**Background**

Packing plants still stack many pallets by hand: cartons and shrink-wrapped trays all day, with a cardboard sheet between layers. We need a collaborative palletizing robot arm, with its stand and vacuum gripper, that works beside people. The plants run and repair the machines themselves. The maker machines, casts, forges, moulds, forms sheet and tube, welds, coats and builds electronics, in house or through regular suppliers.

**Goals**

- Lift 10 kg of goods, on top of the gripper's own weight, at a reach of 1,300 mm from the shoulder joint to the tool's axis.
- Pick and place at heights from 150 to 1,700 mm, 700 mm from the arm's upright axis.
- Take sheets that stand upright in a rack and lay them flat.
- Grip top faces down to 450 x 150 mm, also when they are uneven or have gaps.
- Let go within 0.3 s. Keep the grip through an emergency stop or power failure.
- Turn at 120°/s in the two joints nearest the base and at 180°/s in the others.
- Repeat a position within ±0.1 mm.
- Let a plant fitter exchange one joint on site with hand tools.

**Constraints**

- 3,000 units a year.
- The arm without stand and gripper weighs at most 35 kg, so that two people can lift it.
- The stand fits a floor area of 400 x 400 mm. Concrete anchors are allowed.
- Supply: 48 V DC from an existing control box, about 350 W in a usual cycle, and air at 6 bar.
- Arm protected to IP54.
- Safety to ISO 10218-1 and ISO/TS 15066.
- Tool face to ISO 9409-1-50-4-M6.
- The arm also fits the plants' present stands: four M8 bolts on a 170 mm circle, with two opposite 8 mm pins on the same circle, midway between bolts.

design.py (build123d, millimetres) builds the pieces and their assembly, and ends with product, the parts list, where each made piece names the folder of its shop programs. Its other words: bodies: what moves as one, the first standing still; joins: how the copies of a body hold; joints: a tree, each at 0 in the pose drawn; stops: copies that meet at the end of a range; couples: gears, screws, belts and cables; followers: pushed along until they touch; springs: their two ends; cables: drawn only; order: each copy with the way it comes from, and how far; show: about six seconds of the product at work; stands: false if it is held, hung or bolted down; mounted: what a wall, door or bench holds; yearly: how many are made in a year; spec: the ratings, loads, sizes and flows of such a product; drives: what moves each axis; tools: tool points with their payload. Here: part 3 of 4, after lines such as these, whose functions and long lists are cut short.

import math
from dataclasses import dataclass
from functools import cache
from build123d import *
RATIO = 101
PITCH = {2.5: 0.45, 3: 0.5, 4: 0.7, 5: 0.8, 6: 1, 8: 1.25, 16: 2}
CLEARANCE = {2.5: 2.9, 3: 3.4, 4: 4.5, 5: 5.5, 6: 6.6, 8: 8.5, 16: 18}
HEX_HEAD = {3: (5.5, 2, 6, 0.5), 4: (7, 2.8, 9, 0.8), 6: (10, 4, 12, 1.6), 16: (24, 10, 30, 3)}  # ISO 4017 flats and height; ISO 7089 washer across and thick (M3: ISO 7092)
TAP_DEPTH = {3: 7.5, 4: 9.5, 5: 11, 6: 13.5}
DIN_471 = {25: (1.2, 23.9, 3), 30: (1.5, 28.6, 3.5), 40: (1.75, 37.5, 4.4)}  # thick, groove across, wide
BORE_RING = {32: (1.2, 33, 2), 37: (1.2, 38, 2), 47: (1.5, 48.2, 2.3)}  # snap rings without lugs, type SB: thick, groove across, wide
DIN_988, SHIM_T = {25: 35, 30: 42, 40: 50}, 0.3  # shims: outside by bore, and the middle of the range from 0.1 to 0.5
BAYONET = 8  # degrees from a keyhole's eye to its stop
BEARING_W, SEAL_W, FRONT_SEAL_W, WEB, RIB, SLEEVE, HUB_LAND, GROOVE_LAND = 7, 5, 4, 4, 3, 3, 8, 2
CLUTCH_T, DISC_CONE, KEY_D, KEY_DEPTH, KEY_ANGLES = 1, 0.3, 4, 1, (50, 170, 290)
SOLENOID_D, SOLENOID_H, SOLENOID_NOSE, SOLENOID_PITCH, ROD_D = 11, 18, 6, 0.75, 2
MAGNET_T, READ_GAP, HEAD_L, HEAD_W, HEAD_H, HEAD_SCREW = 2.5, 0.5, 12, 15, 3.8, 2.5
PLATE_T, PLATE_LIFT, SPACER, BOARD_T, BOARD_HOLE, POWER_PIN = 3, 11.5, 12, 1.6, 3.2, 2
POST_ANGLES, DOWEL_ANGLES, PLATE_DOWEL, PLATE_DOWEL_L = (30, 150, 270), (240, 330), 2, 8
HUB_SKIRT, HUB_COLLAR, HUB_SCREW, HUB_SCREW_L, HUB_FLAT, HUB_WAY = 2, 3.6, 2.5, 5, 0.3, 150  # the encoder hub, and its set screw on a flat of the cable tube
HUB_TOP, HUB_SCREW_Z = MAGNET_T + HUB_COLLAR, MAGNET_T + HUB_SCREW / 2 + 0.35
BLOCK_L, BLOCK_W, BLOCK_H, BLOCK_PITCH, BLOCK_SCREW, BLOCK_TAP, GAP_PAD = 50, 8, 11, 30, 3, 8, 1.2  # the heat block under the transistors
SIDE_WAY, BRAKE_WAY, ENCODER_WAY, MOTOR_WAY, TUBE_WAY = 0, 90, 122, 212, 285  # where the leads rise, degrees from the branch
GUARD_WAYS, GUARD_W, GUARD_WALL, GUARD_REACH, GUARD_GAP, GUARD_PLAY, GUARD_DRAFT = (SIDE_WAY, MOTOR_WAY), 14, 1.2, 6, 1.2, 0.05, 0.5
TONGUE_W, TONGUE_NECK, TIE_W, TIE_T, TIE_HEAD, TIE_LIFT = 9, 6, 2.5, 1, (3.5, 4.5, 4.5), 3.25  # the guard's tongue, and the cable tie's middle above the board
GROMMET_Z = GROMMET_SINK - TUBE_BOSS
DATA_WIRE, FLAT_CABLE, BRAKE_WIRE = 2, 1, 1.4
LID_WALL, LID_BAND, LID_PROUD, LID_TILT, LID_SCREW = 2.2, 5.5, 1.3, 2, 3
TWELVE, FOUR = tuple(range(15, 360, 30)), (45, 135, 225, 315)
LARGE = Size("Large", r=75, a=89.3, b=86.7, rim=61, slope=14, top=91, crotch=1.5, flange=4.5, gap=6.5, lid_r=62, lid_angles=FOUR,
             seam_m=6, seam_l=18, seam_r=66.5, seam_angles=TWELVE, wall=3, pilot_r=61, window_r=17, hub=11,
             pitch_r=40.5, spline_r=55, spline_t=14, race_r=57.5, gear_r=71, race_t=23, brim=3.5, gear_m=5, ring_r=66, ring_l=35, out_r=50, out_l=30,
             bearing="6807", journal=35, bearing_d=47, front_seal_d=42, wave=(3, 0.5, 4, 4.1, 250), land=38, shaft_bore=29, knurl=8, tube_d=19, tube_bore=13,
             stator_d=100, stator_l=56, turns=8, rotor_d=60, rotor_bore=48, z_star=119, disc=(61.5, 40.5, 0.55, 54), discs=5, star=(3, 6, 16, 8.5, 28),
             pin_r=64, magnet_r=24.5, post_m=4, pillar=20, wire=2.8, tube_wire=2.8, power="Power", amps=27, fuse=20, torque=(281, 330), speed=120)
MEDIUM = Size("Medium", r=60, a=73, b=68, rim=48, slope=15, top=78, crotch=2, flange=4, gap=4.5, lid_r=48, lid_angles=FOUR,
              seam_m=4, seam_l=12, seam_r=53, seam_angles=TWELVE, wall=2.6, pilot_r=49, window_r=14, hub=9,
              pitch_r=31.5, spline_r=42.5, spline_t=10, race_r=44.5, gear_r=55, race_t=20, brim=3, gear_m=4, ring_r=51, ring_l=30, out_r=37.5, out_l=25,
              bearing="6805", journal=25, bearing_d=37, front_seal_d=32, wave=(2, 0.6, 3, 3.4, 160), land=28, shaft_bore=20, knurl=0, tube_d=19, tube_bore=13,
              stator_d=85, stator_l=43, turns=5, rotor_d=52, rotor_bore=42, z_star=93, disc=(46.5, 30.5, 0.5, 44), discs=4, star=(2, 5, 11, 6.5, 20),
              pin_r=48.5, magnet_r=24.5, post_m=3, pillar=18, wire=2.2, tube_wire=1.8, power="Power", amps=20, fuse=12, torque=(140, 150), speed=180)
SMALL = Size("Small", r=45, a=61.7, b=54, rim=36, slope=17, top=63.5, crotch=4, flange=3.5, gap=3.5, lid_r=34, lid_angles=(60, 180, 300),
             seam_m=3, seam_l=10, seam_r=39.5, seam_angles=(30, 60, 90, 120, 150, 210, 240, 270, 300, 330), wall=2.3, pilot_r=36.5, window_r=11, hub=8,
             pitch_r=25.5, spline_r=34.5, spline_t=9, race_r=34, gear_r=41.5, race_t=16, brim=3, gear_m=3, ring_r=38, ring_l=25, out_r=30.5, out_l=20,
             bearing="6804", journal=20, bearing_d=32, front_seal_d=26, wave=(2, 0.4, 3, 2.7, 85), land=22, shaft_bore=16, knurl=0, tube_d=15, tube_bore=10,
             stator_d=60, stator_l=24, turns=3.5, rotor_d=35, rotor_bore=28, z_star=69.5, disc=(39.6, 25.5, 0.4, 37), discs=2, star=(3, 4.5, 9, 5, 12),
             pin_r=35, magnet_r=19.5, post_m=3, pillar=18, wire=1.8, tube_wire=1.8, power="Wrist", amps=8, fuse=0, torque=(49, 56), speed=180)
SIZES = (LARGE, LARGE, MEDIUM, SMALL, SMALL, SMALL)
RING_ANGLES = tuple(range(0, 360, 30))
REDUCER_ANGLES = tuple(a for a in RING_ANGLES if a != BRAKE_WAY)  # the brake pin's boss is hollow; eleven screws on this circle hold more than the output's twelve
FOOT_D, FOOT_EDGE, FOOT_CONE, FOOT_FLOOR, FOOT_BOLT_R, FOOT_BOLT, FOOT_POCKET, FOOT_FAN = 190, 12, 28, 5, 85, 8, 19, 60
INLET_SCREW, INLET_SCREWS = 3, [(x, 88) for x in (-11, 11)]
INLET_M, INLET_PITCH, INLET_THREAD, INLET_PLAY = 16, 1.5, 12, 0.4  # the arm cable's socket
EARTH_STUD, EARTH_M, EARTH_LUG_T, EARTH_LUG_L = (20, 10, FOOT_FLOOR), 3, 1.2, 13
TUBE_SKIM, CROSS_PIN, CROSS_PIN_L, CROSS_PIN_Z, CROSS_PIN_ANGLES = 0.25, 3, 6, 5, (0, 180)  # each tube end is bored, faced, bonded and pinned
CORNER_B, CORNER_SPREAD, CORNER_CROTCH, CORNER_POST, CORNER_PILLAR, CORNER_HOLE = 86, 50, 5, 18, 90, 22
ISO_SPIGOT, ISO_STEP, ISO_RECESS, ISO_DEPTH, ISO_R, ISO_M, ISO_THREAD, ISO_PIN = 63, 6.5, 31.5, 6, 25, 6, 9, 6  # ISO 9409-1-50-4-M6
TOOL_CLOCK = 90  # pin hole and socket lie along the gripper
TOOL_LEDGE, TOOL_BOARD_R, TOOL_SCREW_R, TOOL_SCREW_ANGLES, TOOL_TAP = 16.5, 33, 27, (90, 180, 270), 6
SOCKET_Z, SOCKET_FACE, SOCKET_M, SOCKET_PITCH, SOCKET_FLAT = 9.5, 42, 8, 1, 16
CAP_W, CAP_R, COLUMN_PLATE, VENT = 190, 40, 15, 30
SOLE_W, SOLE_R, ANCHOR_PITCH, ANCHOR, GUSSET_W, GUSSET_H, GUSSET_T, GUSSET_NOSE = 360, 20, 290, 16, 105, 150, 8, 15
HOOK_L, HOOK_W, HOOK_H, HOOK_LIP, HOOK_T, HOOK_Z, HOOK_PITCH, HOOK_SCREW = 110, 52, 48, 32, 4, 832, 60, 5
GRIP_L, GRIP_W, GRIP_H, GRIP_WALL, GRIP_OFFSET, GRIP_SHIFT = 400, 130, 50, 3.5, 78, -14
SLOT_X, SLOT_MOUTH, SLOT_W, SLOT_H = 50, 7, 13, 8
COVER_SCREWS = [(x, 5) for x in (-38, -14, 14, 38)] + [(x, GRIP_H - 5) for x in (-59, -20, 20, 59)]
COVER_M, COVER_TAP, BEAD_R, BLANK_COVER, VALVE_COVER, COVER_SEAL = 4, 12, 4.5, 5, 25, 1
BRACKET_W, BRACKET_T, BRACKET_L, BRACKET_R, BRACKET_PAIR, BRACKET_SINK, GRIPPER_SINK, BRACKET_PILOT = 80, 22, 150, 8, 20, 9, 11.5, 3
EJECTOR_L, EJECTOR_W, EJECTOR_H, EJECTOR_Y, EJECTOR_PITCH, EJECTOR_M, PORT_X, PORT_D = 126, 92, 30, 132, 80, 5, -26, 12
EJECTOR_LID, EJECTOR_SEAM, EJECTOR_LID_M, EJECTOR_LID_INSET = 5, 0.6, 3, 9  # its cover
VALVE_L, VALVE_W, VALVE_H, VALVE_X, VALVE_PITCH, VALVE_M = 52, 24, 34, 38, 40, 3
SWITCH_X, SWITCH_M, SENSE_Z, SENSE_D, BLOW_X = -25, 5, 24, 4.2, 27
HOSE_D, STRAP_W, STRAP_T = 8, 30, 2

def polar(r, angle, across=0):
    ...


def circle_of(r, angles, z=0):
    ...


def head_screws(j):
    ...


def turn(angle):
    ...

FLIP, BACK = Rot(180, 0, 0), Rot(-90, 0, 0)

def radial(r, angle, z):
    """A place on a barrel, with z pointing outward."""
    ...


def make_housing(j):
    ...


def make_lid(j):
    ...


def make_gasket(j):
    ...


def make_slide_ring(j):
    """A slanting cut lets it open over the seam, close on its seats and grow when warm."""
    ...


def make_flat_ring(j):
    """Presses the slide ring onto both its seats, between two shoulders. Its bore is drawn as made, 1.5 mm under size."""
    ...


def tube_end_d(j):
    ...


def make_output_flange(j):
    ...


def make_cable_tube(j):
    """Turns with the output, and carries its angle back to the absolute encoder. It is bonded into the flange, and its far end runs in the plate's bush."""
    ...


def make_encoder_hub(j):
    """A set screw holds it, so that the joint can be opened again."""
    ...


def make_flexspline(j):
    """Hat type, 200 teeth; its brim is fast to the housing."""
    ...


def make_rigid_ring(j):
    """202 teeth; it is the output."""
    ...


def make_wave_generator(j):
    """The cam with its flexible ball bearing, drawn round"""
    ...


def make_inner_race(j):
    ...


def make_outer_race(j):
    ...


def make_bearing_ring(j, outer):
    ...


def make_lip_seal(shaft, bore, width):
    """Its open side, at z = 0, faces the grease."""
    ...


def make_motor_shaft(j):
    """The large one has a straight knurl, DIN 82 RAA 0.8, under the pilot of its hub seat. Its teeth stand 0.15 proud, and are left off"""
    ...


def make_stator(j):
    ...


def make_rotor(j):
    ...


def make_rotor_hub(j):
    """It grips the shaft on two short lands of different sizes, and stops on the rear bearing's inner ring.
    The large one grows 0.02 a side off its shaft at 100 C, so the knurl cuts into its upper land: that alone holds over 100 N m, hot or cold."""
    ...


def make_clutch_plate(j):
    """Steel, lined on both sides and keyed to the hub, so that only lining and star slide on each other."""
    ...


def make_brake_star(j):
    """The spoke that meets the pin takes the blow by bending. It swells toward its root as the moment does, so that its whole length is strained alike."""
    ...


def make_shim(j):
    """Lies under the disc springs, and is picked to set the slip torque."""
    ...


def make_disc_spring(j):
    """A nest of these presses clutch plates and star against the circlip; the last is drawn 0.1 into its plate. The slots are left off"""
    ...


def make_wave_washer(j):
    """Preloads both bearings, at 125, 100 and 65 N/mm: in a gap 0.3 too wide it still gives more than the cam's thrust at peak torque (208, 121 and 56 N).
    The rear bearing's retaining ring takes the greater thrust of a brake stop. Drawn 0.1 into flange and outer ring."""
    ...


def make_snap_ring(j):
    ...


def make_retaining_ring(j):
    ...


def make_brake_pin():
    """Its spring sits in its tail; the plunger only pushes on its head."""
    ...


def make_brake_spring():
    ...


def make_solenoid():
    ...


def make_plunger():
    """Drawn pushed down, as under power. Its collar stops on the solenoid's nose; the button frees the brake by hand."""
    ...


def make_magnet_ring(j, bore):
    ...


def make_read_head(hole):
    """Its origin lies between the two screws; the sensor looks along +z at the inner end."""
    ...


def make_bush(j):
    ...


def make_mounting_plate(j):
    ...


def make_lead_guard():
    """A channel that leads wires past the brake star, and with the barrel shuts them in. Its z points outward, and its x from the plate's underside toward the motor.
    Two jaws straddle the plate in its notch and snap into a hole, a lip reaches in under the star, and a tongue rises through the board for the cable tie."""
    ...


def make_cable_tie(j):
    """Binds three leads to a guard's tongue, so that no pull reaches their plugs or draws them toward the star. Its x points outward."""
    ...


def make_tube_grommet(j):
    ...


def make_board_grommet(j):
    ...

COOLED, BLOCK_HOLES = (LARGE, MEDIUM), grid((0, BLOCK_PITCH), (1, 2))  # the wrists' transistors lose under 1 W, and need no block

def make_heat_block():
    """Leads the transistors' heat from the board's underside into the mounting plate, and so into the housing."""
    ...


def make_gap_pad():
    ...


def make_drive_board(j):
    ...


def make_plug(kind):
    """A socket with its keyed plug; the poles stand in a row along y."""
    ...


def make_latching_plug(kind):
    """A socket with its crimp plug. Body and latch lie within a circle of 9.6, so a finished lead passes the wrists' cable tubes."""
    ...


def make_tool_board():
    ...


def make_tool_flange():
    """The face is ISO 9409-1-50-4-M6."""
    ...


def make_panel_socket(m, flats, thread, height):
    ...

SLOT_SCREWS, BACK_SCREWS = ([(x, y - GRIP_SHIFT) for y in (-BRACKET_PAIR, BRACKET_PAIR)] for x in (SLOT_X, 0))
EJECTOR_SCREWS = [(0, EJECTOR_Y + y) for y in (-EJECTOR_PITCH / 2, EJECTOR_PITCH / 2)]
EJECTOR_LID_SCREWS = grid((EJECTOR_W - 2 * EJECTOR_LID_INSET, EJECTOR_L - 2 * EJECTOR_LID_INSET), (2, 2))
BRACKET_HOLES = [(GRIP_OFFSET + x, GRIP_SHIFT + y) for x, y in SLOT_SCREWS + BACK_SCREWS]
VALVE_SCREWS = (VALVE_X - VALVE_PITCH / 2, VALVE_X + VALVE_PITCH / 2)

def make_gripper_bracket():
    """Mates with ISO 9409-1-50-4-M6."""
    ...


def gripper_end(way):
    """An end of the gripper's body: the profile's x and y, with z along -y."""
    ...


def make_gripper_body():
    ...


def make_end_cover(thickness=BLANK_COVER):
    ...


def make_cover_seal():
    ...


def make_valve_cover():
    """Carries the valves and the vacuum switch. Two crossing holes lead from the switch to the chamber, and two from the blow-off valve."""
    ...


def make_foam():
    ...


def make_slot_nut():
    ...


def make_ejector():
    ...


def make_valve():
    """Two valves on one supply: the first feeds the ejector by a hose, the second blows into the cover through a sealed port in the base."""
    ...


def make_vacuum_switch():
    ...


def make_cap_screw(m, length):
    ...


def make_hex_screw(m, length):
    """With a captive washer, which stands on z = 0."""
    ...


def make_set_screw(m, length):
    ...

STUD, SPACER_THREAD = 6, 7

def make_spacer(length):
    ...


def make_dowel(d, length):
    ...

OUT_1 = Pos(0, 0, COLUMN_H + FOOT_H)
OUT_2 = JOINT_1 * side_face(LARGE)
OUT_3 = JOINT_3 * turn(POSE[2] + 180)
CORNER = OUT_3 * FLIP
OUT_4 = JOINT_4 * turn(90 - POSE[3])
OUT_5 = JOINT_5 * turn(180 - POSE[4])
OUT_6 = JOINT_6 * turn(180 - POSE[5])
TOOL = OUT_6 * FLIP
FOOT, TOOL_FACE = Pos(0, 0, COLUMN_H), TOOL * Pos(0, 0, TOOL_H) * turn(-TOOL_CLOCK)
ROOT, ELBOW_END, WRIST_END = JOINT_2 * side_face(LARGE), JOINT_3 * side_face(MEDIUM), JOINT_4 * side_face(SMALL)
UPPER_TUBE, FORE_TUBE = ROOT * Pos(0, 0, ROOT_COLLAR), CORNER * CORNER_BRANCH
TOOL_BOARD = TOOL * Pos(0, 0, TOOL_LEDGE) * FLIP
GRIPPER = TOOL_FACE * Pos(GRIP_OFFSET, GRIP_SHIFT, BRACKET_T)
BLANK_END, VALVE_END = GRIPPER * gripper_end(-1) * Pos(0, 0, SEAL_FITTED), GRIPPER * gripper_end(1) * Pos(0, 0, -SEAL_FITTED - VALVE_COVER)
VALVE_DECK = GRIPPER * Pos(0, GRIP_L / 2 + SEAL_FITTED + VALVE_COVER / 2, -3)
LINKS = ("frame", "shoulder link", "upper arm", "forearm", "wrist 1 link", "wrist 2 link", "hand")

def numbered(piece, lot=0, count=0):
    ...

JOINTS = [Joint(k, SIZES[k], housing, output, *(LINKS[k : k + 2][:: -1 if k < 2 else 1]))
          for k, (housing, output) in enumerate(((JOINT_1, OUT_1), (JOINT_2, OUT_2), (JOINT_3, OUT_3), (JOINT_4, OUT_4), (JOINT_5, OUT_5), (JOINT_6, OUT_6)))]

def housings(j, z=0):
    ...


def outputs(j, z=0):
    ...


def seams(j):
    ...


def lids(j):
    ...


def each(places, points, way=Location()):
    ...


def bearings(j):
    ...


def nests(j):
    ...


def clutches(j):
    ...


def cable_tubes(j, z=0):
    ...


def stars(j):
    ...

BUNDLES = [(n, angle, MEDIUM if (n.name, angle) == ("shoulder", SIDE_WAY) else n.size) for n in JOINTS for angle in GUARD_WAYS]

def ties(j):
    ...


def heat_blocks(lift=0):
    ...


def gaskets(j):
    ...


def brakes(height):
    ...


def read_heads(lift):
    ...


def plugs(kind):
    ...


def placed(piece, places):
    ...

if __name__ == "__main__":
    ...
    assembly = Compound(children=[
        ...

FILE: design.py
        *placed(make_cap_screw(LARGE.gear_m, LARGE.out_l), each(outputs(LARGE), circle_of(LARGE.out_r, RING_ANGLES, LARGE.z_head), FLIP)),  # Large output screw
        *placed(make_cable_tube(LARGE), cable_tubes(LARGE)),  # Large cable tube
        *placed(make_rigid_ring(LARGE), outputs(LARGE)),  # Large rigid ring
        *placed(make_flexspline(LARGE), housings(LARGE)),  # Large flexspline
        *placed(make_wave_generator(LARGE), housings(LARGE)),  # Large wave generator
        *placed(make_inner_race(LARGE), outputs(LARGE)),  # Large output bearing inner
        *placed(make_outer_race(LARGE), housings(LARGE)),  # Large output bearing outer
        *placed(make_cap_screw(LARGE.gear_m, LARGE.ring_l), each(housings(LARGE), circle_of(LARGE.ring_r, REDUCER_ANGLES, LARGE.z_race + 0.5), FLIP)),  # Large reducer screw
        *placed(make_motor_shaft(LARGE), housings(LARGE)),  # Large motor shaft
        *placed(make_bearing_ring(LARGE, outer=False), bearings(LARGE)),  # Large bearing inner
        *placed(make_bearing_ring(LARGE, outer=True), bearings(LARGE)),  # Large bearing outer
        *placed(make_lip_seal(LARGE.seal_land, LARGE.seal_d, SEAL_W), housings(LARGE, LARGE.z_seal)),  # Large lip seal
        *placed(make_lip_seal(LARGE.journal, LARGE.front_seal_d, FRONT_SEAL_W), [place * FLIP for place in outputs(LARGE, LARGE.z_cup + FRONT_SEAL_W)]),  # Large front seal
        *placed(make_stator(LARGE), housings(LARGE)),  # Large stator
        *placed(make_rotor(LARGE), housings(LARGE)),  # Large rotor
        *placed(make_rotor_hub(LARGE), housings(LARGE)),  # Large rotor hub
        *placed(make_wave_washer(LARGE), outputs(LARGE, LARGE.z_front - LARGE.wave_gap)),  # Large wave washer
        *placed(make_retaining_ring(LARGE), housings(LARGE, LARGE.z_retainer)),  # Large retaining ring
        *placed(make_shim(LARGE), housings(LARGE, LARGE.z_shim)),  # Large shim
        *placed(make_disc_spring(LARGE), nests(LARGE)),  # Large disc spring
        *placed(make_clutch_plate(LARGE), clutches(LARGE)),  # Large clutch plate
        *placed(make_brake_star(LARGE), stars(LARGE)),  # Large brake star
        *placed(make_snap_ring(LARGE), housings(LARGE, LARGE.z_clip)),  # Large snap ring
        *placed(make_magnet_ring(LARGE, LARGE.star_bore - 1), housings(LARGE, LARGE.z_shaft - MAGNET_T)),  # Large motor encoder ring
        *placed(make_magnet_ring(LARGE, LARGE.tube_d + 6), outputs(LARGE, LARGE.z_magnet)),  # Large output encoder ring
        *placed(make_encoder_hub(LARGE), cable_tubes(LARGE, LARGE.z_magnet)),  # Large encoder hub
        *placed(make_mounting_plate(LARGE), housings(LARGE, LARGE.z_plate)),  # Large mounting plate
        *placed(make_bush(LARGE), housings(LARGE, LARGE.z_plate)),  # Large bush
        *placed(make_cap_screw(LARGE.post_m, 2 * LARGE.post_m + 2), each(housings(LARGE), circle_of(LARGE.way_r, POST_ANGLES, LARGE.z_plate + PLATE_T))),  # Large plate screw
        *placed(make_spacer(SPACER), each(housings(LARGE), circle_of(LARGE.lid_r, LARGE.lid_angles, LARGE.z_plate + PLATE_T))),  # Large spacer
        *placed(make_drive_board(LARGE), housings(LARGE, LARGE.z_board)),  # Large drive board
        *placed(make_board_grommet(LARGE), [place * turn(TUBE_WAY) for place in housings(LARGE, LARGE.z_board)]),  # Large board grommet
        *placed(make_tube_grommet(LARGE), outputs(LARGE, GROMMET_Z)),  # Large tube grommet
        *placed(make_cable_tie(LARGE), ties(LARGE)),  # Large cable tie
        *placed(make_spacer(LARGE.pillar), each(housings(LARGE), circle_of(LARGE.lid_r, LARGE.lid_angles, LARGE.z_board + BOARD_T))),  # Large pillar
        *placed(make_housing(MEDIUM), housings(MEDIUM)),  # Medium housing
        *placed(make_lid(MEDIUM), lids(MEDIUM)),  # Medium lid
        *placed(make_gasket(MEDIUM), gaskets(MEDIUM)),  # Medium gasket
        *placed(make_cap_screw(LID_SCREW, 8), each(lids(MEDIUM), circle_of(MEDIUM.lid_r, MEDIUM.lid_angles, MEDIUM.z_pillar + LID_WALL))),  # Medium lid screw
        *placed(make_slide_ring(MEDIUM), seams(MEDIUM)),  # Medium slide ring
        *placed(make_flat_ring(MEDIUM), seams(MEDIUM)),  # Medium flat ring
        *placed(make_hex_screw(MEDIUM.seam_m, MEDIUM.seam_l), each(seams(MEDIUM), circle_of(MEDIUM.seam_r, MEDIUM.seam_angles, MEDIUM.flange))),  # Medium seam screw
        *placed(make_output_flange(MEDIUM), outputs(MEDIUM)),  # Medium output flange
        *placed(make_cap_screw(MEDIUM.gear_m, MEDIUM.out_l), each(outputs(MEDIUM), circle_of(MEDIUM.out_r, RING_ANGLES, MEDIUM.z_head), FLIP)),  # Medium output screw
        *placed(make_cable_tube(MEDIUM), cable_tubes(MEDIUM)),  # Medium cable tube
        *placed(make_rigid_ring(MEDIUM), outputs(MEDIUM)),  # Medium rigid ring
        *placed(make_flexspline(MEDIUM), housings(MEDIUM)),  # Medium flexspline
        *placed(make_wave_generator(MEDIUM), housings(MEDIUM)),  # Medium wave generator
        *placed(make_inner_race(MEDIUM), outputs(MEDIUM)),  # Medium output bearing inner
        *placed(make_outer_race(MEDIUM), housings(MEDIUM)),  # Medium output bearing outer
        *placed(make_cap_screw(MEDIUM.gear_m, MEDIUM.ring_l), each(housings(MEDIUM), circle_of(MEDIUM.ring_r, REDUCER_ANGLES, MEDIUM.z_race + 0.5), FLIP)),  # Medium reducer screw
        *placed(make_motor_shaft(MEDIUM), housings(MEDIUM)),  # Medium motor shaft
        *placed(make_bearing_ring(MEDIUM, outer=False), bearings(MEDIUM)),  # Medium bearing inner
        *placed(make_bearing_ring(MEDIUM, outer=True), bearings(MEDIUM)),  # Medium bearing outer
        *placed(make_lip_seal(MEDIUM.seal_land, MEDIUM.seal_d, SEAL_W), housings(MEDIUM, MEDIUM.z_seal)),  # Medium lip seal
        *placed(make_lip_seal(MEDIUM.journal, MEDIUM.front_seal_d, FRONT_SEAL_W), [place * FLIP for place in outputs(MEDIUM, MEDIUM.z_cup + FRONT_SEAL_W)]),  # Medium front seal
        *placed(make_stator(MEDIUM), housings(MEDIUM)),  # Medium stator
        *placed(make_rotor(MEDIUM), housings(MEDIUM)),  # Medium rotor
        *placed(make_rotor_hub(MEDIUM), housings(MEDIUM)),  # Medium rotor hub
        *placed(make_wave_washer(MEDIUM), outputs(MEDIUM, MEDIUM.z_front - MEDIUM.wave_gap)),  # Medium wave washer
        *placed(make_retaining_ring(MEDIUM), housings(MEDIUM, MEDIUM.z_retainer)),  # Medium retaining ring
        *placed(make_shim(MEDIUM), housings(MEDIUM, MEDIUM.z_shim)),  # Medium shim
        *placed(make_disc_spring(MEDIUM), nests(MEDIUM)),  # Medium disc spring
        *placed(make_clutch_plate(MEDIUM), clutches(MEDIUM)),  # Medium clutch plate
        *placed(make_brake_star(MEDIUM), stars(MEDIUM)),  # Medium brake star
        *placed(make_snap_ring(MEDIUM), housings(MEDIUM, MEDIUM.z_clip)),  # Medium snap ring
        *placed(make_magnet_ring(MEDIUM, MEDIUM.star_bore - 1), housings(MEDIUM, MEDIUM.z_shaft - MAGNET_T)),  # Medium motor encoder ring
        *placed(make_magnet_ring(MEDIUM, MEDIUM.tube_d + 6), outputs(MEDIUM, MEDIUM.z_magnet)),  # Medium output encoder ring
        *placed(make_encoder_hub(MEDIUM), cable_tubes(MEDIUM, MEDIUM.z_magnet)),  # Medium encoder hub
        *placed(make_mounting_plate(MEDIUM), housings(MEDIUM, MEDIUM.z_plate)),  # Medium mounting plate
        *placed(make_bush(MEDIUM), housings(MEDIUM, MEDIUM.z_plate)),  # Medium bush
        *placed(make_cap_screw(MEDIUM.post_m, 2 * MEDIUM.post_m + 2), each(housings(MEDIUM), circle_of(MEDIUM.way_r, POST_ANGLES, MEDIUM.z_plate + PLATE_T))),  # Medium plate screw
        *placed(make_spacer(SPACER), each(housings(MEDIUM), circle_of(MEDIUM.lid_r, MEDIUM.lid_angles, MEDIUM.z_plate + PLATE_T))),  # Medium spacer
        *placed(make_drive_board(MEDIUM), housings(MEDIUM, MEDIUM.z_board)),  # Medium drive board
        *placed(make_board_grommet(MEDIUM), [place * turn(TUBE_WAY) for place in housings(MEDIUM, MEDIUM.z_board)]),  # Medium board grommet
        *placed(make_tube_grommet(MEDIUM), outputs(MEDIUM, GROMMET_Z)),  # Medium tube grommet
        *placed(make_cable_tie(MEDIUM), ties(MEDIUM)),  # Medium cable tie
        *placed(make_spacer(MEDIUM.pillar), each(housings(MEDIUM), circle_of(MEDIUM.lid_r, MEDIUM.lid_angles, MEDIUM.z_board + BOARD_T))),  # Medium pillar
        *placed(make_housing(SMALL), housings(SMALL)),  # Small housing
        *placed(make_lid(SMALL), lids(SMALL)),  # Small lid
        *placed(make_gasket(SMALL), gaskets(SMALL)),  # Small gasket
        *placed(make_cap_screw(LID_SCREW, 8), each(lids(SMALL), circle_of(SMALL.lid_r, SMALL.lid_angles, SMALL.z_pillar + LID_WALL))),  # Small lid screw
        *placed(make_slide_ring(SMALL), seams(SMALL)),  # Small slide ring
        *placed(make_flat_ring(SMALL), seams(SMALL)),  # Small flat ring
        *placed(make_hex_screw(SMALL.seam_m, SMALL.seam_l), each(seams(SMALL), circle_of(SMALL.seam_r, SMALL.seam_angles, SMALL.flange))),  # Small seam screw
        *placed(make_output_flange(SMALL), outputs(SMALL)),  # Small output flange
        *placed(make_cap_screw(SMALL.gear_m, SMALL.out_l), each(outputs(SMALL), circle_of(SMALL.out_r, RING_ANGLES, SMALL.z_head), FLIP)),  # Small output screw
        *placed(make_cable_tube(SMALL), cable_tubes(SMALL)),  # Small cable tube
        *placed(make_rigid_ring(SMALL), outputs(SMALL)),  # Small rigid ring
        *placed(make_flexspline(SMALL), housings(SMALL)),  # Small flexspline
        *placed(make_wave_generator(SMALL), housings(SMALL)),  # Small wave generator
        *placed(make_inner_race(SMALL), outputs(SMALL)),  # Small output bearing inner
        *placed(make_outer_race(SMALL), housings(SMALL)),  # Small output bearing outer
        *placed(make_cap_screw(SMALL.gear_m, SMALL.ring_l), each(housings(SMALL), circle_of(SMALL.ring_r, REDUCER_ANGLES, SMALL.z_race + 0.5), FLIP)),  # Small reducer screw
        *placed(make_motor_shaft(SMALL), housings(SMALL)),  # Small motor shaft
        *placed(make_bearing_ring(SMALL, outer=False), bearings(SMALL)),  # Small bearing inner
        *placed(make_bearing_ring(SMALL, outer=True), bearings(SMALL)),  # Small bearing outer
        *placed(make_lip_seal(SMALL.seal_land, SMALL.seal_d, SEAL_W), housings(SMALL, SMALL.z_seal)),  # Small lip seal
        *placed(make_lip_seal(SMALL.journal, SMALL.front_seal_d, FRONT_SEAL_W), [place * FLIP for place in outputs(SMALL, SMALL.z_cup + FRONT_SEAL_W)]),  # Small front seal
        *placed(make_stator(SMALL), housings(SMALL)),  # Small stator
        *placed(make_rotor(SMALL), housings(SMALL)),  # Small rotor
        *placed(make_rotor_hub(SMALL), housings(SMALL)),  # Small rotor hub
        *placed(make_wave_washer(SMALL), outputs(SMALL, SMALL.z_front - SMALL.wave_gap)),  # Small wave washer
        *placed(make_retaining_ring(SMALL), housings(SMALL, SMALL.z_retainer)),  # Small retaining ring
        *placed(make_shim(SMALL), housings(SMALL, SMALL.z_shim)),  # Small shim
        *placed(make_disc_spring(SMALL), nests(SMALL)),  # Small disc spring
        *placed(make_clutch_plate(SMALL), clutches(SMALL)),  # Small clutch plate
        *placed(make_brake_star(SMALL), stars(SMALL)),  # Small brake star
        *placed(make_snap_ring(SMALL), housings(SMALL, SMALL.z_clip)),  # Small snap ring
        *placed(make_magnet_ring(SMALL, SMALL.star_bore - 1), housings(SMALL, SMALL.z_shaft - MAGNET_T)),  # Small motor encoder ring
        *placed(make_magnet_ring(SMALL, SMALL.tube_d + 6), outputs(SMALL, SMALL.z_magnet)),  # Small output encoder ring
        *placed(make_encoder_hub(SMALL), cable_tubes(SMALL, SMALL.z_magnet)),  # Small encoder hub
        *placed(make_mounting_plate(SMALL), housings(SMALL, SMALL.z_plate)),  # Small mounting plate
        *placed(make_bush(SMALL), housings(SMALL, SMALL.z_plate)),  # Small bush
        *placed(make_cap_screw(SMALL.post_m, 2 * SMALL.post_m + 2), each(housings(SMALL), circle_of(SMALL.way_r, POST_ANGLES, SMALL.z_plate + PLATE_T))),  # Small plate screw
        *placed(make_spacer(SPACER), each(housings(SMALL), circle_of(SMALL.lid_r, SMALL.lid_angles, SMALL.z_plate + PLATE_T))),  # Small spacer
        *placed(make_drive_board(SMALL), housings(SMALL, SMALL.z_board)),  # Small drive board
        *placed(make_board_grommet(SMALL), [place * turn(TUBE_WAY) for place in housings(SMALL, SMALL.z_board)]),  # Small board grommet
        *placed(make_tube_grommet(SMALL), outputs(SMALL, GROMMET_Z)),  # Small tube grommet
        *placed(make_cable_tie(SMALL), ties(SMALL)),  # Small cable tie
        *placed(make_spacer(SMALL.pillar), each(housings(SMALL), circle_of(SMALL.lid_r, SMALL.lid_angles, SMALL.z_board + BOARD_T))),  # Small pillar
        *placed(make_brake_pin(), brakes(lambda j: j.z_pin)),  # Brake pin
        *placed(make_brake_spring(), brakes(lambda j: j.z_spring)),  # Brake spring
        *placed(make_solenoid(), brakes(lambda j: j.z_plate + PLATE_T)),  # Solenoid
        *placed(make_plunger(), brakes(lambda j: j.z_plate + PLATE_T)),  # Plunger
        *placed(make_dowel(PLATE_DOWEL, PLATE_DOWEL_L), [n.housing * Pos(p) for n in JOINTS for p in circle_of(n.size.way_r, DOWEL_ANGLES, n.size.z_plate + PLATE_T - PLATE_DOWEL_L)]),  # Plate dowel
        *placed(make_set_screw(HUB_SCREW, HUB_SCREW_L), [n.housing * radial(n.size.encoder_bore / 2 - HUB_FLAT + HUB_SCREW_L, HUB_WAY, n.size.z_magnet + HUB_SCREW_Z) for n in JOINTS]),  # Hub screw
        *placed(make_lead_guard(), [n.housing * radial(n.size.notch_r, angle, n.size.z_plate) for n, angle, _ in BUNDLES]),  # Lead guard
        *placed(make_heat_block(), heat_blocks()),  # Heat block
        *placed(make_cap_screw(BLOCK_SCREW, 10), each(heat_blocks(-PLATE_T), BLOCK_HOLES, FLIP)),  # Heat block screw
        *placed(make_gap_pad(), heat_blocks(BLOCK_H)),  # Gap pad
        *placed(make_read_head(HEAD_SCREW), read_heads(-HEAD_H)),  # Motor read head
        *placed(make_read_head(CLEARANCE[HEAD_SCREW]), read_heads(PLATE_T)),  # Output read head
        *placed(make_cap_screw(HEAD_SCREW, 10), [n.housing * Pos(*p, n.size.z_plate + PLATE_T + HEAD_H) for n in JOINTS for p in head_screws(n.size)]),  # Read head screw
        *placed(make_plug("Power"), plugs("Power")),  # Power plug
        *placed(make_latching_plug("Wrist"), plugs("Wrist")),  # Wrist plug
        *placed(make_plug("Motor"), plugs("Motor")),  # Motor plug
        *placed(make_plug("Signal"), plugs("Signal")),  # Signal plug
        *placed(make_plug("Bus"), plugs("Bus")),  # Bus plug
        *placed(make_latching_plug("Feed"), plugs("Feed")),  # Feed plug
        *placed(make_plug("Data"), plugs("Data")),  # Data plug
        *placed(make_plug("Encoder"), plugs("Encoder")),  # Encoder plug
        *placed(make_plug("Tool"), plugs("Tool")),  # Tool plug
        TOOL * make_tool_flange(),  # Tool flange-1
        TOOL_BOARD * make_tool_board(),  # Tool board-1
        *placed(make_cap_screw(3, 6), each([TOOL_BOARD], circle_of(TOOL_SCREW_R, TOOL_SCREW_ANGLES, BOARD_T))),  # Tool board screw
        TOOL * radial(SOCKET_FACE, 0, SOCKET_Z) * make_panel_socket(SOCKET_M, 10, 7, 10),  # Tool socket-1
        TOOL_FACE * Pos(*polar(ISO_R, TOOL_CLOCK), -ISO_DEPTH) * make_dowel(ISO_PIN, 12),  # Tool dowel-1
        TOOL_FACE * make_gripper_bracket(),  # Gripper bracket-1
        *placed(make_cap_screw(ISO_M, 20), each([TOOL_FACE], circle_of(ISO_R, FOUR, BRACKET_T - BRACKET_SINK)) + each([TOOL_FACE * Pos(0, 0, GRIPPER_SINK)], BRACKET_HOLES, FLIP)),  # Bracket screw
        *placed(make_slot_nut(), each([GRIPPER * Pos(0, 0, 3)], SLOT_SCREWS)),  # Slot nut
        GRIPPER * make_gripper_body(),  # Gripper body-1
        GRIPPER * Pos(0, 0, GRIP_H) * make_foam(),  # Suction foam-1
        *placed(make_cover_seal(), [GRIPPER * gripper_end(-1), GRIPPER * gripper_end(1) * Pos(0, 0, -COVER_SEAL)]),  # Cover seal
        BLANK_END * make_end_cover(),  # End cover-1
        *placed(make_cap_screw(COVER_M, 16), each([BLANK_END * Pos(0, 0, BLANK_COVER)], COVER_SCREWS)),  # End cover screw
        VALVE_END * make_valve_cover(),  # Valve cover-1
        *placed(make_cap_screw(COVER_M, 35), each([VALVE_END], COVER_SCREWS, FLIP)),  # Valve cover screw
        GRIPPER * Pos(0, EJECTOR_Y) * make_ejector(),  # Ejector-1
        *placed(make_cap_screw(EJECTOR_M, 40), each([GRIPPER * Pos(0, 0, -EJECTOR_H)], EJECTOR_SCREWS, FLIP)),  # Ejector screw
        *placed(make_cap_screw(EJECTOR_LID_M, 6), each([GRIPPER * Pos(0, EJECTOR_Y, -EJECTOR_H)], EJECTOR_LID_SCREWS, FLIP)),  # Ejector cover screw
        VALVE_DECK * Pos(VALVE_X, 0) * make_valve(),  # Valve-1
        *placed(make_cap_screw(VALVE_M, 40), each([VALVE_DECK], [(x, 0, -VALVE_H) for x in VALVE_SCREWS], FLIP)),  # Valve screw
        VALVE_DECK * Pos(SWITCH_X, 0) * FLIP * make_vacuum_switch(),  # Vacuum switch-1
    ])


# ================================================================ the product's lists
def at(place, *point):
    return [round(v, 3) for v in (place * Pos(*point or (0, 0, 0))).position]


def way(place, *direction):
    return [round(v, 6) for v in ((place * Pos(*direction or (0, 0, 1))).position - place.position).normalized()]


def made(folder, material, finish, **more):
    return {"folder": folder, "material": material, "finish": finish, **more}


def bought(name, material, finish, grams, **more):
    return {"bought": name, "material": material, "finish": finish, "grams": grams, **more}


def cap_screw(m, length):
    return {"bought": f"ISO4762 M{m:g}x{length:g}"}


def thread(male, m, z0, z1, x=0, y=0, pitch=None):
    return {"male": male, "d": m, "pitch": pitch or PITCH[m], "from": [x, y, z0], "to": [x, y, z1]}


def spacer(length):
    return bought(f"hexagon spacer M3 x {length}, male and female", "steel", "zinc steel", round(0.18 * length, 1),
                  threads=[thread(True, LID_SCREW, 0, -STUD), thread(False, LID_SCREW, length, length - SPACER_THREAD)])


BAR, GREY, BLUE, NAVY, WHITE, BRIGHT = "aluminium 6061-T6", "#737578 paint", "#8fbedc plastic", "#25265c paint", "#e6e4d8 paint", "aluminium"


def module_pieces(j, gear, race, motor, grams):
    n, folder = j.name, j.name.lower() + "_"
    reducer, roller, motor = f"strain wave reducer set, hat type, {gear}, {RATIO}:1, cam bore {j.land} H6", f"sealed crossed roller bearing {race}", f"frameless torque motor 48 V, {motor} at {j.amps} A peak"
    ball = f"ball bearing {j.bearing}-2RS {j.journal}x{j.bearing_d}x{BEARING_W}"
    flex, rigid, cam, inner, outer, stator, rotor = grams
    (turns, strip, waves, free, newtons), (washer_d, washer_t) = j.wave, HEX_HEAD[j.seam_m][2:]
    holes = f"three holes that grip leads of {j.tube_wire}, {j.tube_wire} and {DATA_WIRE}"
    return {
        f"{n} housing": made(folder + "housing", "aluminium A380", GREY),
        f"{n} lid": made(folder + "lid", "PP", BLUE),
        f"{n} gasket": made(folder + "gasket", "foam", "black foam"),
        f"{n} slide ring": made(folder + "slide_ring", "PTFE", "grey plastic", flexible=True),
        f"{n} flat ring": made(folder + "flat_ring", "rubber NBR", "black rubber"),
        f"{n} output flange": made(folder + "output_flange", BAR, BRIGHT),
        f"{n} cable tube": made(folder + "cable_tube", BAR, BRIGHT),
        f"{n} motor shaft": made(folder + "motor_shaft", "alloy steel 42CrMo4", "steel"),
        f"{n} rotor hub": made(folder + "rotor_hub", BAR, BRIGHT),
        f"{n} brake star": made(folder + "brake_star", "spring steel", "blackened steel"),
        f"{n} encoder hub": made(f"encoder_hub_{j.tube_d}", BAR, BRIGHT),
        f"{n} mounting plate": made(folder + "mounting_plate", "aluminium 5052-H32", BRIGHT),
        f"{n} drive board": made(folder + "drive_board", "FR4", "green plastic"),
        f"{n} flexspline": bought(reducer, "steel", "steel", flex),
        f"{n} rigid ring": bought(reducer, "steel", "blackened steel", rigid),
        f"{n} wave generator": bought(reducer, "steel", "steel", cam),
        f"{n} output bearing inner": bought(roller, "steel", "steel", inner, threads=[thread(False, j.gear_m, j.z_race, j.z_race + TAP_DEPTH[j.gear_m], *polar(j.out_r, a)) for a in RING_ANGLES]),
        f"{n} output bearing outer": bought(roller, "steel", "steel", outer),
        f"{n} stator": bought(motor, "steel", "copper", stator),
        f"{n} rotor": bought(motor, "steel", "blackened steel", rotor),
        f"{n} bearing inner": {"bought": ball, "material": "steel", "finish": "steel"},
        f"{n} bearing outer": {"bought": ball, "material": "steel", "finish": "steel"},
        f"{n} lip seal": bought(f"shaft lip seal {j.seal_land} x {j.seal_d} x {SEAL_W} NBR", "rubber NBR", "black rubber", 5),
        f"{n} front seal": bought(f"shaft lip seal {j.journal} x {j.front_seal_d} x {FRONT_SEAL_W} NBR", "rubber NBR", "black rubber", 2),
        f"{n} wave washer": bought(f"nested wave spring washer for a {j.bearing_d} bore, {turns} turns of {j.wave_w:g} x {strip}, {waves} waves, {free} high when free, {newtons} N at {j.wave_gap:g}",
                                   "spring steel", "blackened steel", round(0.023 * j.bearing_d * j.wave_w * turns * strip, 1), flexible=True),
        f"{n} retaining ring": bought(f"circlip without lugs for a {j.bearing_d} bore, type SB, {BORE_RING[j.bearing_d][0]} thick", "spring steel", "blackened steel",
                                      round(0.022 * math.prod(BORE_RING[j.bearing_d]), 1), flexible=True),
        f"{n} shim": bought(f"shim washer DIN 988 {j.star_bore} x {DIN_988[j.star_bore]} x {SHIM_T}", "steel", "steel", round(0.0062 * (DIN_988[j.star_bore] ** 2 - j.star_bore**2) * SHIM_T, 1)),
        f"{n} tube grommet": bought(f"slit grommet insert for a {2 * j.grommet_r:g} bore, {holes}", "rubber NBR", "black rubber", 1),
        f"{n} board grommet": bought(f"slit grommet for a {2 * j.grommet_r:g} hole in a {BOARD_T} panel, {holes}", "rubber NBR", "black rubber", 1),
        f"{n} cable tie": bought(f"heat-stabilised cable tie, {TIE_W} wide", "PA6", "black plastic", 0.2, flexible=True),
        f"{n} clutch plate": bought(f"inner clutch plate {j.disc[0]} x {j.star_bore} x {CLUTCH_T} with three lugs and dry friction lining, friction 0.35", "steel", "brown plastic",
                                    round(0.005 * (j.disc[0] ** 2 - j.star_bore**2), 1)),
        f"{n} disc spring": bought("slotted disc spring for ball bearings {} x {} x {}, {} N".format(*j.disc), "spring steel", "blackened steel",
                                   round(0.0062 * (j.disc[0] ** 2 - j.disc[1] ** 2) * j.disc[2], 1), flexible=True),
        f"{n} snap ring": bought(f"circlip DIN 471 {j.star_bore} x {DIN_471[j.star_bore][0]}", "spring steel", "blackened steel", round(0.024 * math.prod(DIN_471[j.star_bore]), 1), flexible=True),
        f"{n} motor encoder ring": bought(f"incremental magnet ring {2 * j.magnet_r:g} x {j.star_bore - 1}", "steel", "dark grey plastic", 12),
        f"{n} output encoder ring": bought(f"absolute magnet ring {2 * j.magnet_r:g} x {j.tube_d + 6}", "steel", "dark grey plastic", 15),
        f"{n} bush": bought(f"flanged plain bush {tube_end_d(j)} x {j.bush_d} x 5", "acetal (POM)", "white plastic", 1),
        f"{n} seam screw": bought(f"hexagon screw M{j.seam_m}x{j.seam_l} 10.9 with captive washer {washer_d} x {washer_t}", "steel", "zinc steel", round(0.032 * j.seam_m**3, 1),
                                  threads=[thread(True, j.seam_m, 0, washer_t - j.seam_l)]),
        f"{n} output screw": cap_screw(j.gear_m, j.out_l),
        f"{n} reducer screw": cap_screw(j.gear_m, j.ring_l),
        f"{n} plate screw": cap_screw(j.post_m, 2 * j.post_m + 2),
        f"{n} lid screw": {**cap_screw(LID_SCREW, 8), "finish": "zinc steel"},
        f"{n} spacer": spacer(SPACER),
        f"{n} pillar": spacer(j.pillar),
    }


SOLENOID = "push solenoid with coned pole, 11 x 18, 12 V 1.5 W holding, 48 V for 0.1 s to pull in"
pieces = {
    **module_pieces(LARGE, "size 32, high-torque series", "85 x 142 x 23", "100 mm, 40 mm stack, 4 N m rated, 4.9 N m", (200, 420, 290, 790, 850, 1430, 315)),
    **module_pieces(MEDIUM, "size 25, high-torque series", "67 x 110 x 20", "85 mm, 33 mm stack, 2 N m rated, 2.4 N m", (107, 180, 110, 385, 440, 780, 190)),
    # The catalogue's size 20 has a 90 brim, as wide as the whole wrist: the gear's maker supplies it with smaller rims
    **module_pieces(SMALL, "size 20 teeth, compact version: brim 83 with holes on 76, ring 69 with holes on 61", "55 x 83 x 16", "60 mm, 17 mm stack, 0.7 N m rated, 0.9 N m", (62, 108, 62, 140, 192, 230, 49)),
    "Brake pin": made("brake_pin", "steel C45", "blackened steel"),
    "Brake spring": made("brake_spring", "spring steel", "steel"),
    "Solenoid": bought(SOLENOID, "steel", "zinc steel", 12, threads=[thread(True, SOLENOID_NOSE, 0, -PLATE_T, pitch=SOLENOID_PITCH)]),
    "Plunger": bought(SOLENOID, "steel", "steel", 1.2),
    "Plate dowel": {"bought": f"ISO2338 {PLATE_DOWEL}x{PLATE_DOWEL_L}"},
    "Hub screw": {"bought": f"ISO4026 M{HUB_SCREW}x{HUB_SCREW_L}"},
    "Lead guard": made("lead_guard", "PA6 V0", "black plastic", flexible=True),
    "Heat block": made("heat_block", BAR, BRIGHT),
    "Heat block screw": cap_screw(BLOCK_SCREW, 10),
    "Gap pad": bought(f"self-adhesive insulating thermal pad {BLOCK_L} x {BLOCK_W} x {GAP_PAD}, 3 W/m K", "rubber", "grey rubber", 1.4),
    "Motor read head": bought("incremental magnetic encoder read head 5 V, with brass thread inserts", "PBT-GF30", "black plastic", 2, threads=[thread(False, HEAD_SCREW, HEAD_H, 0, 0, y) for y in (-4.5, 4.5)]),
    "Output read head": bought("absolute magnetic encoder read head 5 V, 19 bit", "PBT-GF30", "black plastic", 2),
    "Read head screw": cap_screw(HEAD_SCREW, 10),
    "Power plug": bought("keyed 2-pole plug and board socket, 30 A, XT30 class", "PA6", "yellow plastic", 2),
    "Motor plug": bought("keyed 3-pole plug and board socket, 30 A, MR30 class", "PA6", "yellow plastic", 3),
    "Signal plug": bought("keyed 2-pole plug and board socket, 2 mm pitch", "PA6", "white plastic", 0.3),
    "Wrist plug": bought("latching 2-pole crimp plug and board socket, 3 mm pitch, 13 A, Micro-Fit+ class", "PA6", "black plastic", 1),
    "Feed plug": bought("latching 2-pole crimp plug and right-angle board socket, 3 mm pitch, 13 A, Micro-Fit+ class", "PA6", "black plastic", 1),
    "Data plug": bought("keyed 3-pole plug and right-angle board socket, 1.25 mm pitch, 1 A", "PA6", "white plastic", 0.2),
    "Bus plug": bought("keyed 3-pole plug and board socket, 1.25 mm pitch, 1 A", "PA6", "white plastic", 0.2),
    "Encoder plug": bought("keyed 6-pole plug and board socket, 1.25 mm pitch", "PA6", "white plastic", 0.3),
    "Tool plug": bought("keyed 8-pole plug and board socket, 1.25 mm pitch", "PA6", "white plastic", 0.3),
    "Foot": made("foot", BAR, BRIGHT),
    "Foot dowel": {"bought": "ISO2338 8x20"},
    "Foot bolt": {**cap_screw(FOOT_BOLT, 25), "finish": "zinc steel"},
    "Cable inlet": made("cable_inlet", "aluminium 6063-T6", BRIGHT),

    "Inlet screw": {**cap_screw(INLET_SCREW, 30), "finish": "zinc steel"},
    "Earth lug": bought("crimp ring terminal M3 with toothed washer, 2.5 mm2", "copper", "zinc steel", 1),
    "Earth screw": cap_screw(EARTH_M, 6),
    "Arm socket": bought("panel connector M16, 48 V 30 A supply, earth, stop line and a data pair", "brass", "black plastic", 25, threads=[thread(True, INLET_M, 0, -INLET_THREAD, pitch=INLET_PITCH)]),
    "Shoulder flange": made("shoulder_flange", BAR, BRIGHT),
    "Shoulder flange screw": {**cap_screw(LARGE.seam_m, 18), "finish": "zinc steel"},
    "Cross pin": {"bought": f"ISO2338 {CROSS_PIN}x{CROSS_PIN_L}"},
    "Upper tube": made("upper_tube", BAR, BRIGHT),
    "Elbow flange": made("elbow_flange", BAR, BRIGHT),
    "Elbow corner": made("elbow_corner", "aluminium A380", GREY),
    "Corner pillar": spacer(CORNER_PILLAR),
    "Forearm tube": made("forearm_tube", BAR, BRIGHT),
    "Wrist flange": made("wrist_flange", BAR, BRIGHT),
    "Tool flange": made("tool_flange", BAR, BRIGHT),
    "Tool board": made("tool_board", "FR4", "green plastic"),
    "Tool board screw": cap_screw(3, 6),
    "Tool socket": bought("panel connector M8, 8 poles", "brass", "chrome", 6, threads=[thread(True, SOCKET_M, 0, -7, pitch=SOCKET_PITCH)]),
    "Tool dowel": {"bought": "ISO2338 6x12"},
    "Sole plate": made("sole_plate", "mild steel S235", WHITE),
    "Column tube": made("column_tube", "mild steel S235", WHITE),
    "Top plate": made("top_plate", "mild steel S235", WHITE),
    "Gusset": made("gusset", "mild steel S235", WHITE),
    "Floor anchor": bought("concrete anchor bolt M16, drawn down to the floor", "steel", "zinc steel", 80, hosted=True, threads=[thread(True, ANCHOR, 0, -COLUMN_PLATE)]),  # its 125 in the concrete are left off
    "Cable hook": made("cable_hook", "aluminium 6063-T6", "#1d2a66 paint"),
    "Hook screw": cap_screw(HOOK_SCREW, 10),
    **{f"{n} strap": bought(f"hook-and-loop strap {STRAP_W} x {length}", "fabric", "black fabric", length / 40) for n, length in (("Column", 600), ("Upper", 500), ("Forearm", 400))},
    "Gripper bracket": made("gripper_bracket", BAR, "white paint"),
    "Bracket screw": cap_screw(ISO_M, 20),
    "Slot nut": bought("T-slot nut M6", "steel", "zinc steel", 8, threads=[thread(False, ISO_M, 0, SLOT_H - 1)]),
    "Gripper body": made("gripper_body", "aluminium 6063-T6", BRIGHT),
    "Suction foam": made("suction_foam", "foam", "black foam"),
    "Cover seal": made("cover_seal", "rubber EPDM", "black rubber"),
    "End cover": made("end_cover", "aluminium 5052-H32", NAVY),
    "End cover screw": cap_screw(COVER_M, 16),
    "Valve cover": made("valve_cover", BAR, NAVY),
    "Valve cover screw": cap_screw(COVER_M, 35),
    "Ejector": bought("multi-stage vacuum ejector with non-return flap, silencer and face seal, 6 bar, 350 l/min", "PA6-GF30", "#25265c plastic", 260,
                      threads=[thread(False, EJECTOR_LID_M, -EJECTOR_H, TAP_DEPTH[EJECTOR_LID_M] - EJECTOR_H, *point) for point in EJECTOR_LID_SCREWS]),
    "Ejector screw": {**cap_screw(EJECTOR_M, 40), "finish": "zinc steel"},
    "Ejector cover screw": {**cap_screw(EJECTOR_LID_M, 6), "finish": "zinc steel"},
    "Valve": bought("twin solenoid valve 2 x 2/2, 24 V 2.5 W each, 8 bar: suction normally open, blow-off normally closed with 2.5 orifice; push-in fittings and face seal", "PA6-GF30", "black plastic", 110),
    "Valve screw": cap_screw(VALVE_M, 40),
    "Vacuum switch": bought("vacuum switch M5, 24 V", "stainless steel 304", "steel", 25, threads=[thread(True, SWITCH_M, 0, -6)]),
}


# ---------------------------------------------------------------- order of assembly; each step also says which body its copies belong to
# Every screw, spacer and solenoid gets medium threadlocker, the lids' screws excepted; the reducers' mating faces get liquid sealant against the grease.
# Seam screws take 10, 3.5 and 1.6 N m from an open spanner, reducer and output screws 9, 4.5 and 2 N m: friction then holds 810, 380 and 158 N m, more than a slipping brake passes.
# The output screws are tightened while the shaft turns slowly, so that the mesh centres itself. The cable tube's bond cures with its far end in the bush.
# Each rotor's slip torque is measured and shimmed before it is pressed on, and each output encoder is mapped against the motor's over one turn.
# A module's finished leads are drawn through its cable tube, the 48 V pair first, and its two grommets are closed round them with 3 mm of slack between.
bodies = {link: [] for link in LINKS}
joins, order = [], []


def put(body, copies, place=None, side=1, travel=30, **more):
    copies = [copies] if isinstance(copies, str) else copies
    for copy, owner in zip(copies, [body] * len(copies) if isinstance(body, str) else body):
        bodies.setdefault(owner, []).append(copy)
    return {"put": copies, **({"from": way(place, 0, 0, side), "travel": travel} if place is not None else {}), **more}


def bring(name, place=None, side=1, travel=30, **more):
    return put((), "@" + name, place, side, travel, **more)


def bayonet(name, seam, side):
    """Side 1: the keyhole flange comes onto the screws; -1: the screws come into the flange."""
    return bring(name, seam, side, 30, turn={"at": at(seam), "axis": way(seam), "angle": -side * BAYONET})


def group(name, *steps):
    order.append({"group": name, "steps": list(steps)})


def seam_screws(body, j, lot, seam):
    return put(body, numbered(f"{j.name} seam screw", lot, len(j.seam_angles)), seam)


def seam_rings(body, j, lot):
    joins.append([numbered(f"{j.name} flat ring", lot), numbered(f"{j.name} slide ring", lot), "press"])  # the stretched rubber grips all round
    return [put(body, numbered(f"{j.name} {ring}", lot), in_place="opened") for ring in ("slide ring", "flat ring")]  # the rubber band waits on the barrel until the split ring is in


def lid_steps(body, j, lot, place, rim):
    joins.append([numbered(f"{j.name} gasket", lot), rim, "glue"])  # self-adhesive
    return [put(body, numbered(f"{j.name} gasket", lot), place, 1, 60), put(body, numbered(f"{j.name} lid", lot), place, 1, 60),
            put(body, numbered(f"{j.name} lid screw", lot, len(j.lid_angles)), place)]


def pin_steps(body, lot, place, tube, *ends):
    """The cross pins go in before the glue sets."""
    pins = list(zip(numbered("Cross pin", lot, 2 * len(CROSS_PIN_ANGLES)), [(end, angle) for end in ends for angle in CROSS_PIN_ANGLES]))
    joins.extend([pin, piece, "press"] for pin, (end, _) in pins for piece in (tube, end))
    return [put(body, pin, place * radial(0, angle, 0)) for pin, (_, angle) in pins]


def build_module(n):
    j, own, shared, place = n.size, n.own, n.shared, n.housing
    fixed, output, rotor, pin, long = n.housing_body, n.output_body, f"{n.name} rotor", f"{n.name} brake pin", j.a + j.top
    (front_in, rear_in), (front_out, rear_out), posts = own("bearing inner", 2), own("bearing outer", 2), len(j.lid_angles)
    power = numbered(f"{j.power} plug", [size.power for size in SIZES[: n.number]].count(j.power), 2)
    leads = [*power, shared("Motor plug"), shared("Signal plug"), *shared("Bus plug", 2), *shared("Encoder plug", 2)]
    (under, over), guards = own("clutch plate", 2), shared("Lead guard", len(GUARD_WAYS))
    cooling = [put(fixed, shared("Heat block"), place), put(fixed, shared("Heat block screw", 2), place, -1), put(fixed, shared("Gap pad"), place)] if j in COOLED else []
    group(f"{n.name} output", put(output, own("output flange")), put(output, own("front seal"), place), put(output, own("wave washer"), place), put(output, own("cable tube"), place))
    group(f"{n.name} shaft", put(rotor, own("motor shaft")), put(rotor, own("wave generator"), place, -1), put((rotor, output), [front_in, front_out], place, -1))
    group(f"{n.name} rotor", put(rotor, own("rotor hub")), put(rotor, own("rotor"), place, -1, 70), put(rotor, own("shim"), place), *(put(rotor, disc, place) for disc in own("disc spring", j.discs)),
          put(rotor, under, place), put(f"{n.name} brake star", own("brake star"), place), put(rotor, over, place), put(rotor, own("snap ring"), place))
    group(f"{n.name} plate", put(fixed, own("mounting plate")), put(fixed, own("bush"), place), put(fixed, shared("Motor read head"), place, -1), put(fixed, shared("Output read head"), place),
          put(fixed, shared("Read head screw", 2), place), put((fixed, f"{n.name} plunger"), [shared("Solenoid"), shared("Plunger")], place), *cooling,
          *(put(fixed, guard, place * radial(0, angle, 0)) for guard, angle in zip(guards, GUARD_WAYS)))
    group(f"{n.name} encoder", put(output, own("encoder hub")), put(output, own("output encoder ring"), place, -1))
    group(f"{n.name} board", put(fixed, own("drive board")), put(fixed, leads, place))
    group(n.name, put(fixed, own("housing")), put((rotor, fixed), [rear_in, rear_out], place, -1, 60), put(fixed, own("retaining ring"), place, -1, 60),
          put(fixed, own("lip seal"), place, -1, 60), put(fixed, own("stator"), place, 1, long),
          put(fixed, own("flexspline"), place, -1, 60), put((output, fixed), [own("output bearing inner"), own("output bearing outer")], place, -1, 60),
          put(fixed, own("reducer screw", len(REDUCER_ANGLES)), place, -1, 70), bring(f"{n.name} shaft", place, -1, long),
          bring(f"{n.name} rotor", place, 1, long),  # pressed on while the shaft's bare end stands on the anvil, so that no bearing takes the force
          put(rotor, own("motor encoder ring"), place, 1, 60), put(output, own("rigid ring"), place, -1), bring(f"{n.name} output", place, -1, long), put(output, own("output screw", len(RING_ANGLES)), place, -1, 50),
          put(fixed, shared("Brake spring"), place, 1, 80), put(pin, shared("Brake pin"), place, 1, 80), put(fixed, shared("Plate dowel", 2), place, 1, 60),
          bring(f"{n.name} plate", place, 1, 80), put(fixed, own("plate screw", len(POST_ANGLES)), place, 1, 60),  # the guards go down between the spokes
          bring(f"{n.name} encoder", place, 1, 60), put(output, shared("Hub screw"), place * radial(0, HUB_WAY, 0), 1, j.r),
          put(fixed, own("spacer", posts), place, 1, 60), bring(f"{n.name} board", place, 1, 60), put(fixed, own("pillar", posts), place, 1, 60),
          put(fixed, own("board grommet"), place, 1, 60), put(output, own("tube grommet"), place, -1))
    joins.extend([
        *([a, b, "press"] for a, b in ((rear_out, own("housing")), (front_in, own("motor shaft")), (rear_in, own("motor shaft")),
                                       (own("lip seal"), own("housing")), (own("wave generator"), own("motor shaft")), (own("rotor hub"), own("motor shaft")),
                                       (own("front seal"), own("output flange")), *((dowel, own("housing")) for dowel in shared("Plate dowel", 2)),
                                       (own("tube grommet"), own("cable tube")), (own("board grommet"), own("drive board")),
                                       (own("bush"), own("mounting plate")))),  # should the bush creep, the encoder hub keeps it in
        *[[shared("Gap pad"), shared("Heat block"), "glue"]] * (j in COOLED),
        *([own(a), own(b), "glue"] for a, b in (("stator", "housing"), ("rotor", "rotor hub"), ("motor encoder ring", "rotor hub"), ("output encoder ring", "encoder hub"),
                                                ("cable tube", "output flange"))),
        [own("snap ring"), own("rotor hub"), "snap"], [own("retaining ring"), own("housing"), "snap"],
        *([guard, own("mounting plate"), "snap"] for guard in guards),
        *([plug, own("drive board"), "solder"] for plug in leads)])  # only the socket is soldered, and its plug pulls out; they are drawn as one


UP, FRAME, UPPER, FORE, HAND = Location(), LINKS[0], LINKS[2], LINKS[3], LINKS[-1]
GUSSETS, TOOL_PLUGS = numbered("Gusset", 0, 4), ["Feed plug-1", "Data plug-1", "Tool plug-1"]
order += [put(FRAME, "Sole plate-1"), put(FRAME, "Column tube-1", UP), put(FRAME, GUSSETS, UP), put(FRAME, "Top plate-1", UP), put(FRAME, numbered("Floor anchor", 0, 4), UP),
          put(FRAME, "Cable hook-1", Rot(0, 90, 0), 1, 60), put(FRAME, numbered("Hook screw", 0, 2), Rot(0, 90, 0), 1, 70), put(FRAME, numbered("Foot dowel", 0, 2), UP),
          put(FRAME, "Foot-1", UP), put(FRAME, numbered("Foot bolt", 0, 4), UP, 1, 60), put(FRAME, "Cable inlet-1", BACK), put(FRAME, numbered("Inlet screw", 0, 2), UP, 1, 40),
          put(FRAME, "Arm socket-1", BACK, 1, 50), put(FRAME, "Earth lug-1", UP, 1, 50), put(FRAME, "Earth screw-1", UP, 1, 50)]
for joint in JOINTS:
    build_module(joint)
group("upper tube", put(UPPER, "Upper tube-1"), put(UPPER, "Shoulder flange-1", ROOT, -1, 50), put(UPPER, "Elbow flange-1", ROOT, 1, 50),
      *pin_steps(UPPER, 0, UPPER_TUBE, "Upper tube-1", "Shoulder flange-1", "Elbow flange-1"))
group("forearm", put(FORE, "Elbow corner-1"), put(FORE, "Forearm tube-1", WRIST_END, -1, 50), put(FORE, "Wrist flange-1", WRIST_END, -1, 50),
      *pin_steps(FORE, 1, FORE_TUBE, "Forearm tube-1", "Elbow corner-1", "Wrist flange-1"),
      put(FORE, numbered("Corner pillar", 0, 4), CORNER, 1, 120), seam_screws(FORE, MEDIUM, 0, OUT_3))
group("tool board", put(HAND, "Tool board-1"), put(HAND, TOOL_PLUGS, TOOL_BOARD))
group("tool flange", put(HAND, "Tool flange-1"), bring("tool board", TOOL_BOARD), put(HAND, numbered("Tool board screw", 0, 3), TOOL_BOARD),
      put(HAND, "Tool socket-1", TOOL * radial(0, 0, 0)), seam_screws(HAND, SMALL, 2, OUT_6))
group("gripper", put(HAND, "Gripper body-1"), put(HAND, numbered("Slot nut", 0, 2), BLANK_END, 1, GRIP_L), put(HAND, "Suction foam-1", GRIPPER),
      put(HAND, "Cover seal-1", BLANK_END), put(HAND, "End cover-1", BLANK_END), put(HAND, numbered("End cover screw", 0, 8), BLANK_END),
      put(HAND, "Cover seal-2", VALVE_END, -1), put(HAND, "Valve cover-1", VALVE_END, -1), put(HAND, numbered("Valve cover screw", 0, 8), VALVE_END, -1, 50),
      put(HAND, "Ejector-1", GRIPPER, -1), put(HAND, numbered("Ejector screw", 0, 2), GRIPPER, -1, 50), put(HAND, numbered("Ejector cover screw", 0, 4), GRIPPER, -1),
      put(HAND, "Valve-1", GRIPPER, -1, 50), put(HAND, numbered("Valve screw", 0, 2), GRIPPER, -1, 60), put(HAND, "Vacuum switch-1", GRIPPER, -1, 50))
for joint, lot, seam in zip(JOINTS[2:], (1, 3, 0, 1), (ELBOW_END, WRIST_END, OUT_4, OUT_5)):
    group(f"{joint.name} with screws", bring(joint.name), seam_screws(joint.housing_body, joint.size, lot, seam))
order += [seam_screws(FRAME, LARGE, 0, OUT_1), bayonet("base", OUT_1, 1), seam_screws(LINKS[1], LARGE, 1, OUT_2), bayonet("shoulder", OUT_2, 1),
          bring("upper tube", ROOT), put(UPPER, numbered("Shoulder flange screw", 0, len(TWELVE)), ROOT), bayonet("elbow with screws", ELBOW_END, -1), bayonet("forearm", OUT_3, -1),
          bayonet("wrist 1 with screws", WRIST_END, -1), bayonet("wrist 2 with screws", OUT_4, -1), bayonet("wrist 3 with screws", OUT_5, -1), bayonet("tool flange", OUT_6, -1)]
for k, (joint, _, wires) in enumerate(BUNDLES):
    tie = numbered(f"{wires.name} cable tie", [bundle[2] for bundle in BUNDLES[:k]].count(wires))
    order.append(put(joint.housing_body, tie, in_place="tied"))
    joins.append([tie, numbered("Lead guard", k), "tie"])
for joint in JOINTS:
    lot = SIZES[: joint.number].count(joint.size)
    order += [*seam_rings(joint.housing_body, joint.size, lot), *lid_steps(joint.housing_body, joint.size, lot, joint.housing, joint.own("housing"))]
order += [*seam_rings(UPPER, MEDIUM, 1), *seam_rings(FORE, SMALL, 3), *lid_steps(FORE, MEDIUM, 1, CORNER, "Elbow corner-1"),
          put(HAND, "Tool dowel-1", TOOL), put(HAND, "Gripper bracket-1", TOOL), put(HAND, numbered("Bracket screw", 0, 4), TOOL), bring("gripper", TOOL, 1, 70),
          put(HAND, numbered("Bracket screw", 1, 4), TOOL, -1),
          *(put(body, numbered(f"{n} strap", 0, 2), in_place="wound") for body, n in ((FRAME, "Column"), (UPPER, "Upper"), (FORE, "Forearm")))]
joins += [["Column tube-1", "Sole plate-1", "weld"], ["Column tube-1", "Top plate-1", "weld"],  # MIG fillets
          *([gusset, other, "weld"] for gusset in GUSSETS for other in ("Sole plate-1", "Column tube-1")),
          *([dowel, "Top plate-1", "press"] for dowel in numbered("Foot dowel", 0, 2)), ["Tool dowel-1", "Tool flange-1", "press"],
          ["Upper tube-1", "Shoulder flange-1", "glue"], ["Upper tube-1", "Elbow flange-1", "glue"], ["Forearm tube-1", "Elbow corner-1", "glue"], ["Forearm tube-1", "Wrist flange-1", "glue"],
          ["Suction foam-1", "Gripper body-1", "glue"], *([plug, "Tool board-1", "solder"] for plug in TOOL_PLUGS),
          *([strap, f"{n} tube-1", "tie"] for n in ("Column", "Upper", "Forearm") for strap in numbered(f"{n} strap", 0, 2))]  # each strap closes on itself by its hooks

# ---------------------------------------------------------------- axes, rotors and brakes
#   The level arm with 10 kg in all asks 245 N m of the shoulder and 110 N m of the elbow.
# Brakes: the disc springs press with 270, 176 and 74 N, and the stars are shimmed to slip at 4.4 to 5, 2.05 to 2.35 and 0.7 to 0.9 N m.
#   With 10 kg on the gripper and no help from the gears' friction, the level arm turns them with 2.93, 1.36 and 0.26: they hold 1.5 times that at least.
#   With 70% back through the gears, a slipping star puts at most 720, 340 and 130 N m on reducers that bear 840, 370 and 147 for a moment.
#   At full speed the stars carry 0.63, 0.35 and 0.15 J; on a pin of 10 kN/mm a spoke bears 1660, 1090 and 1030 N, and reaches 1080, 1040 and 990 MPa in strip of 1400.
#   The elbow's star runs fastest, so it has two spokes only: its shorter reach sinks no further before one is caught than the shoulder's does with three.
#   The spring lifts the pin with 1.25 N, and 0.7 N are left at the top.
joints, rotors, couples, drives, stops, springs, followers = [], [], [], [], [], [], []
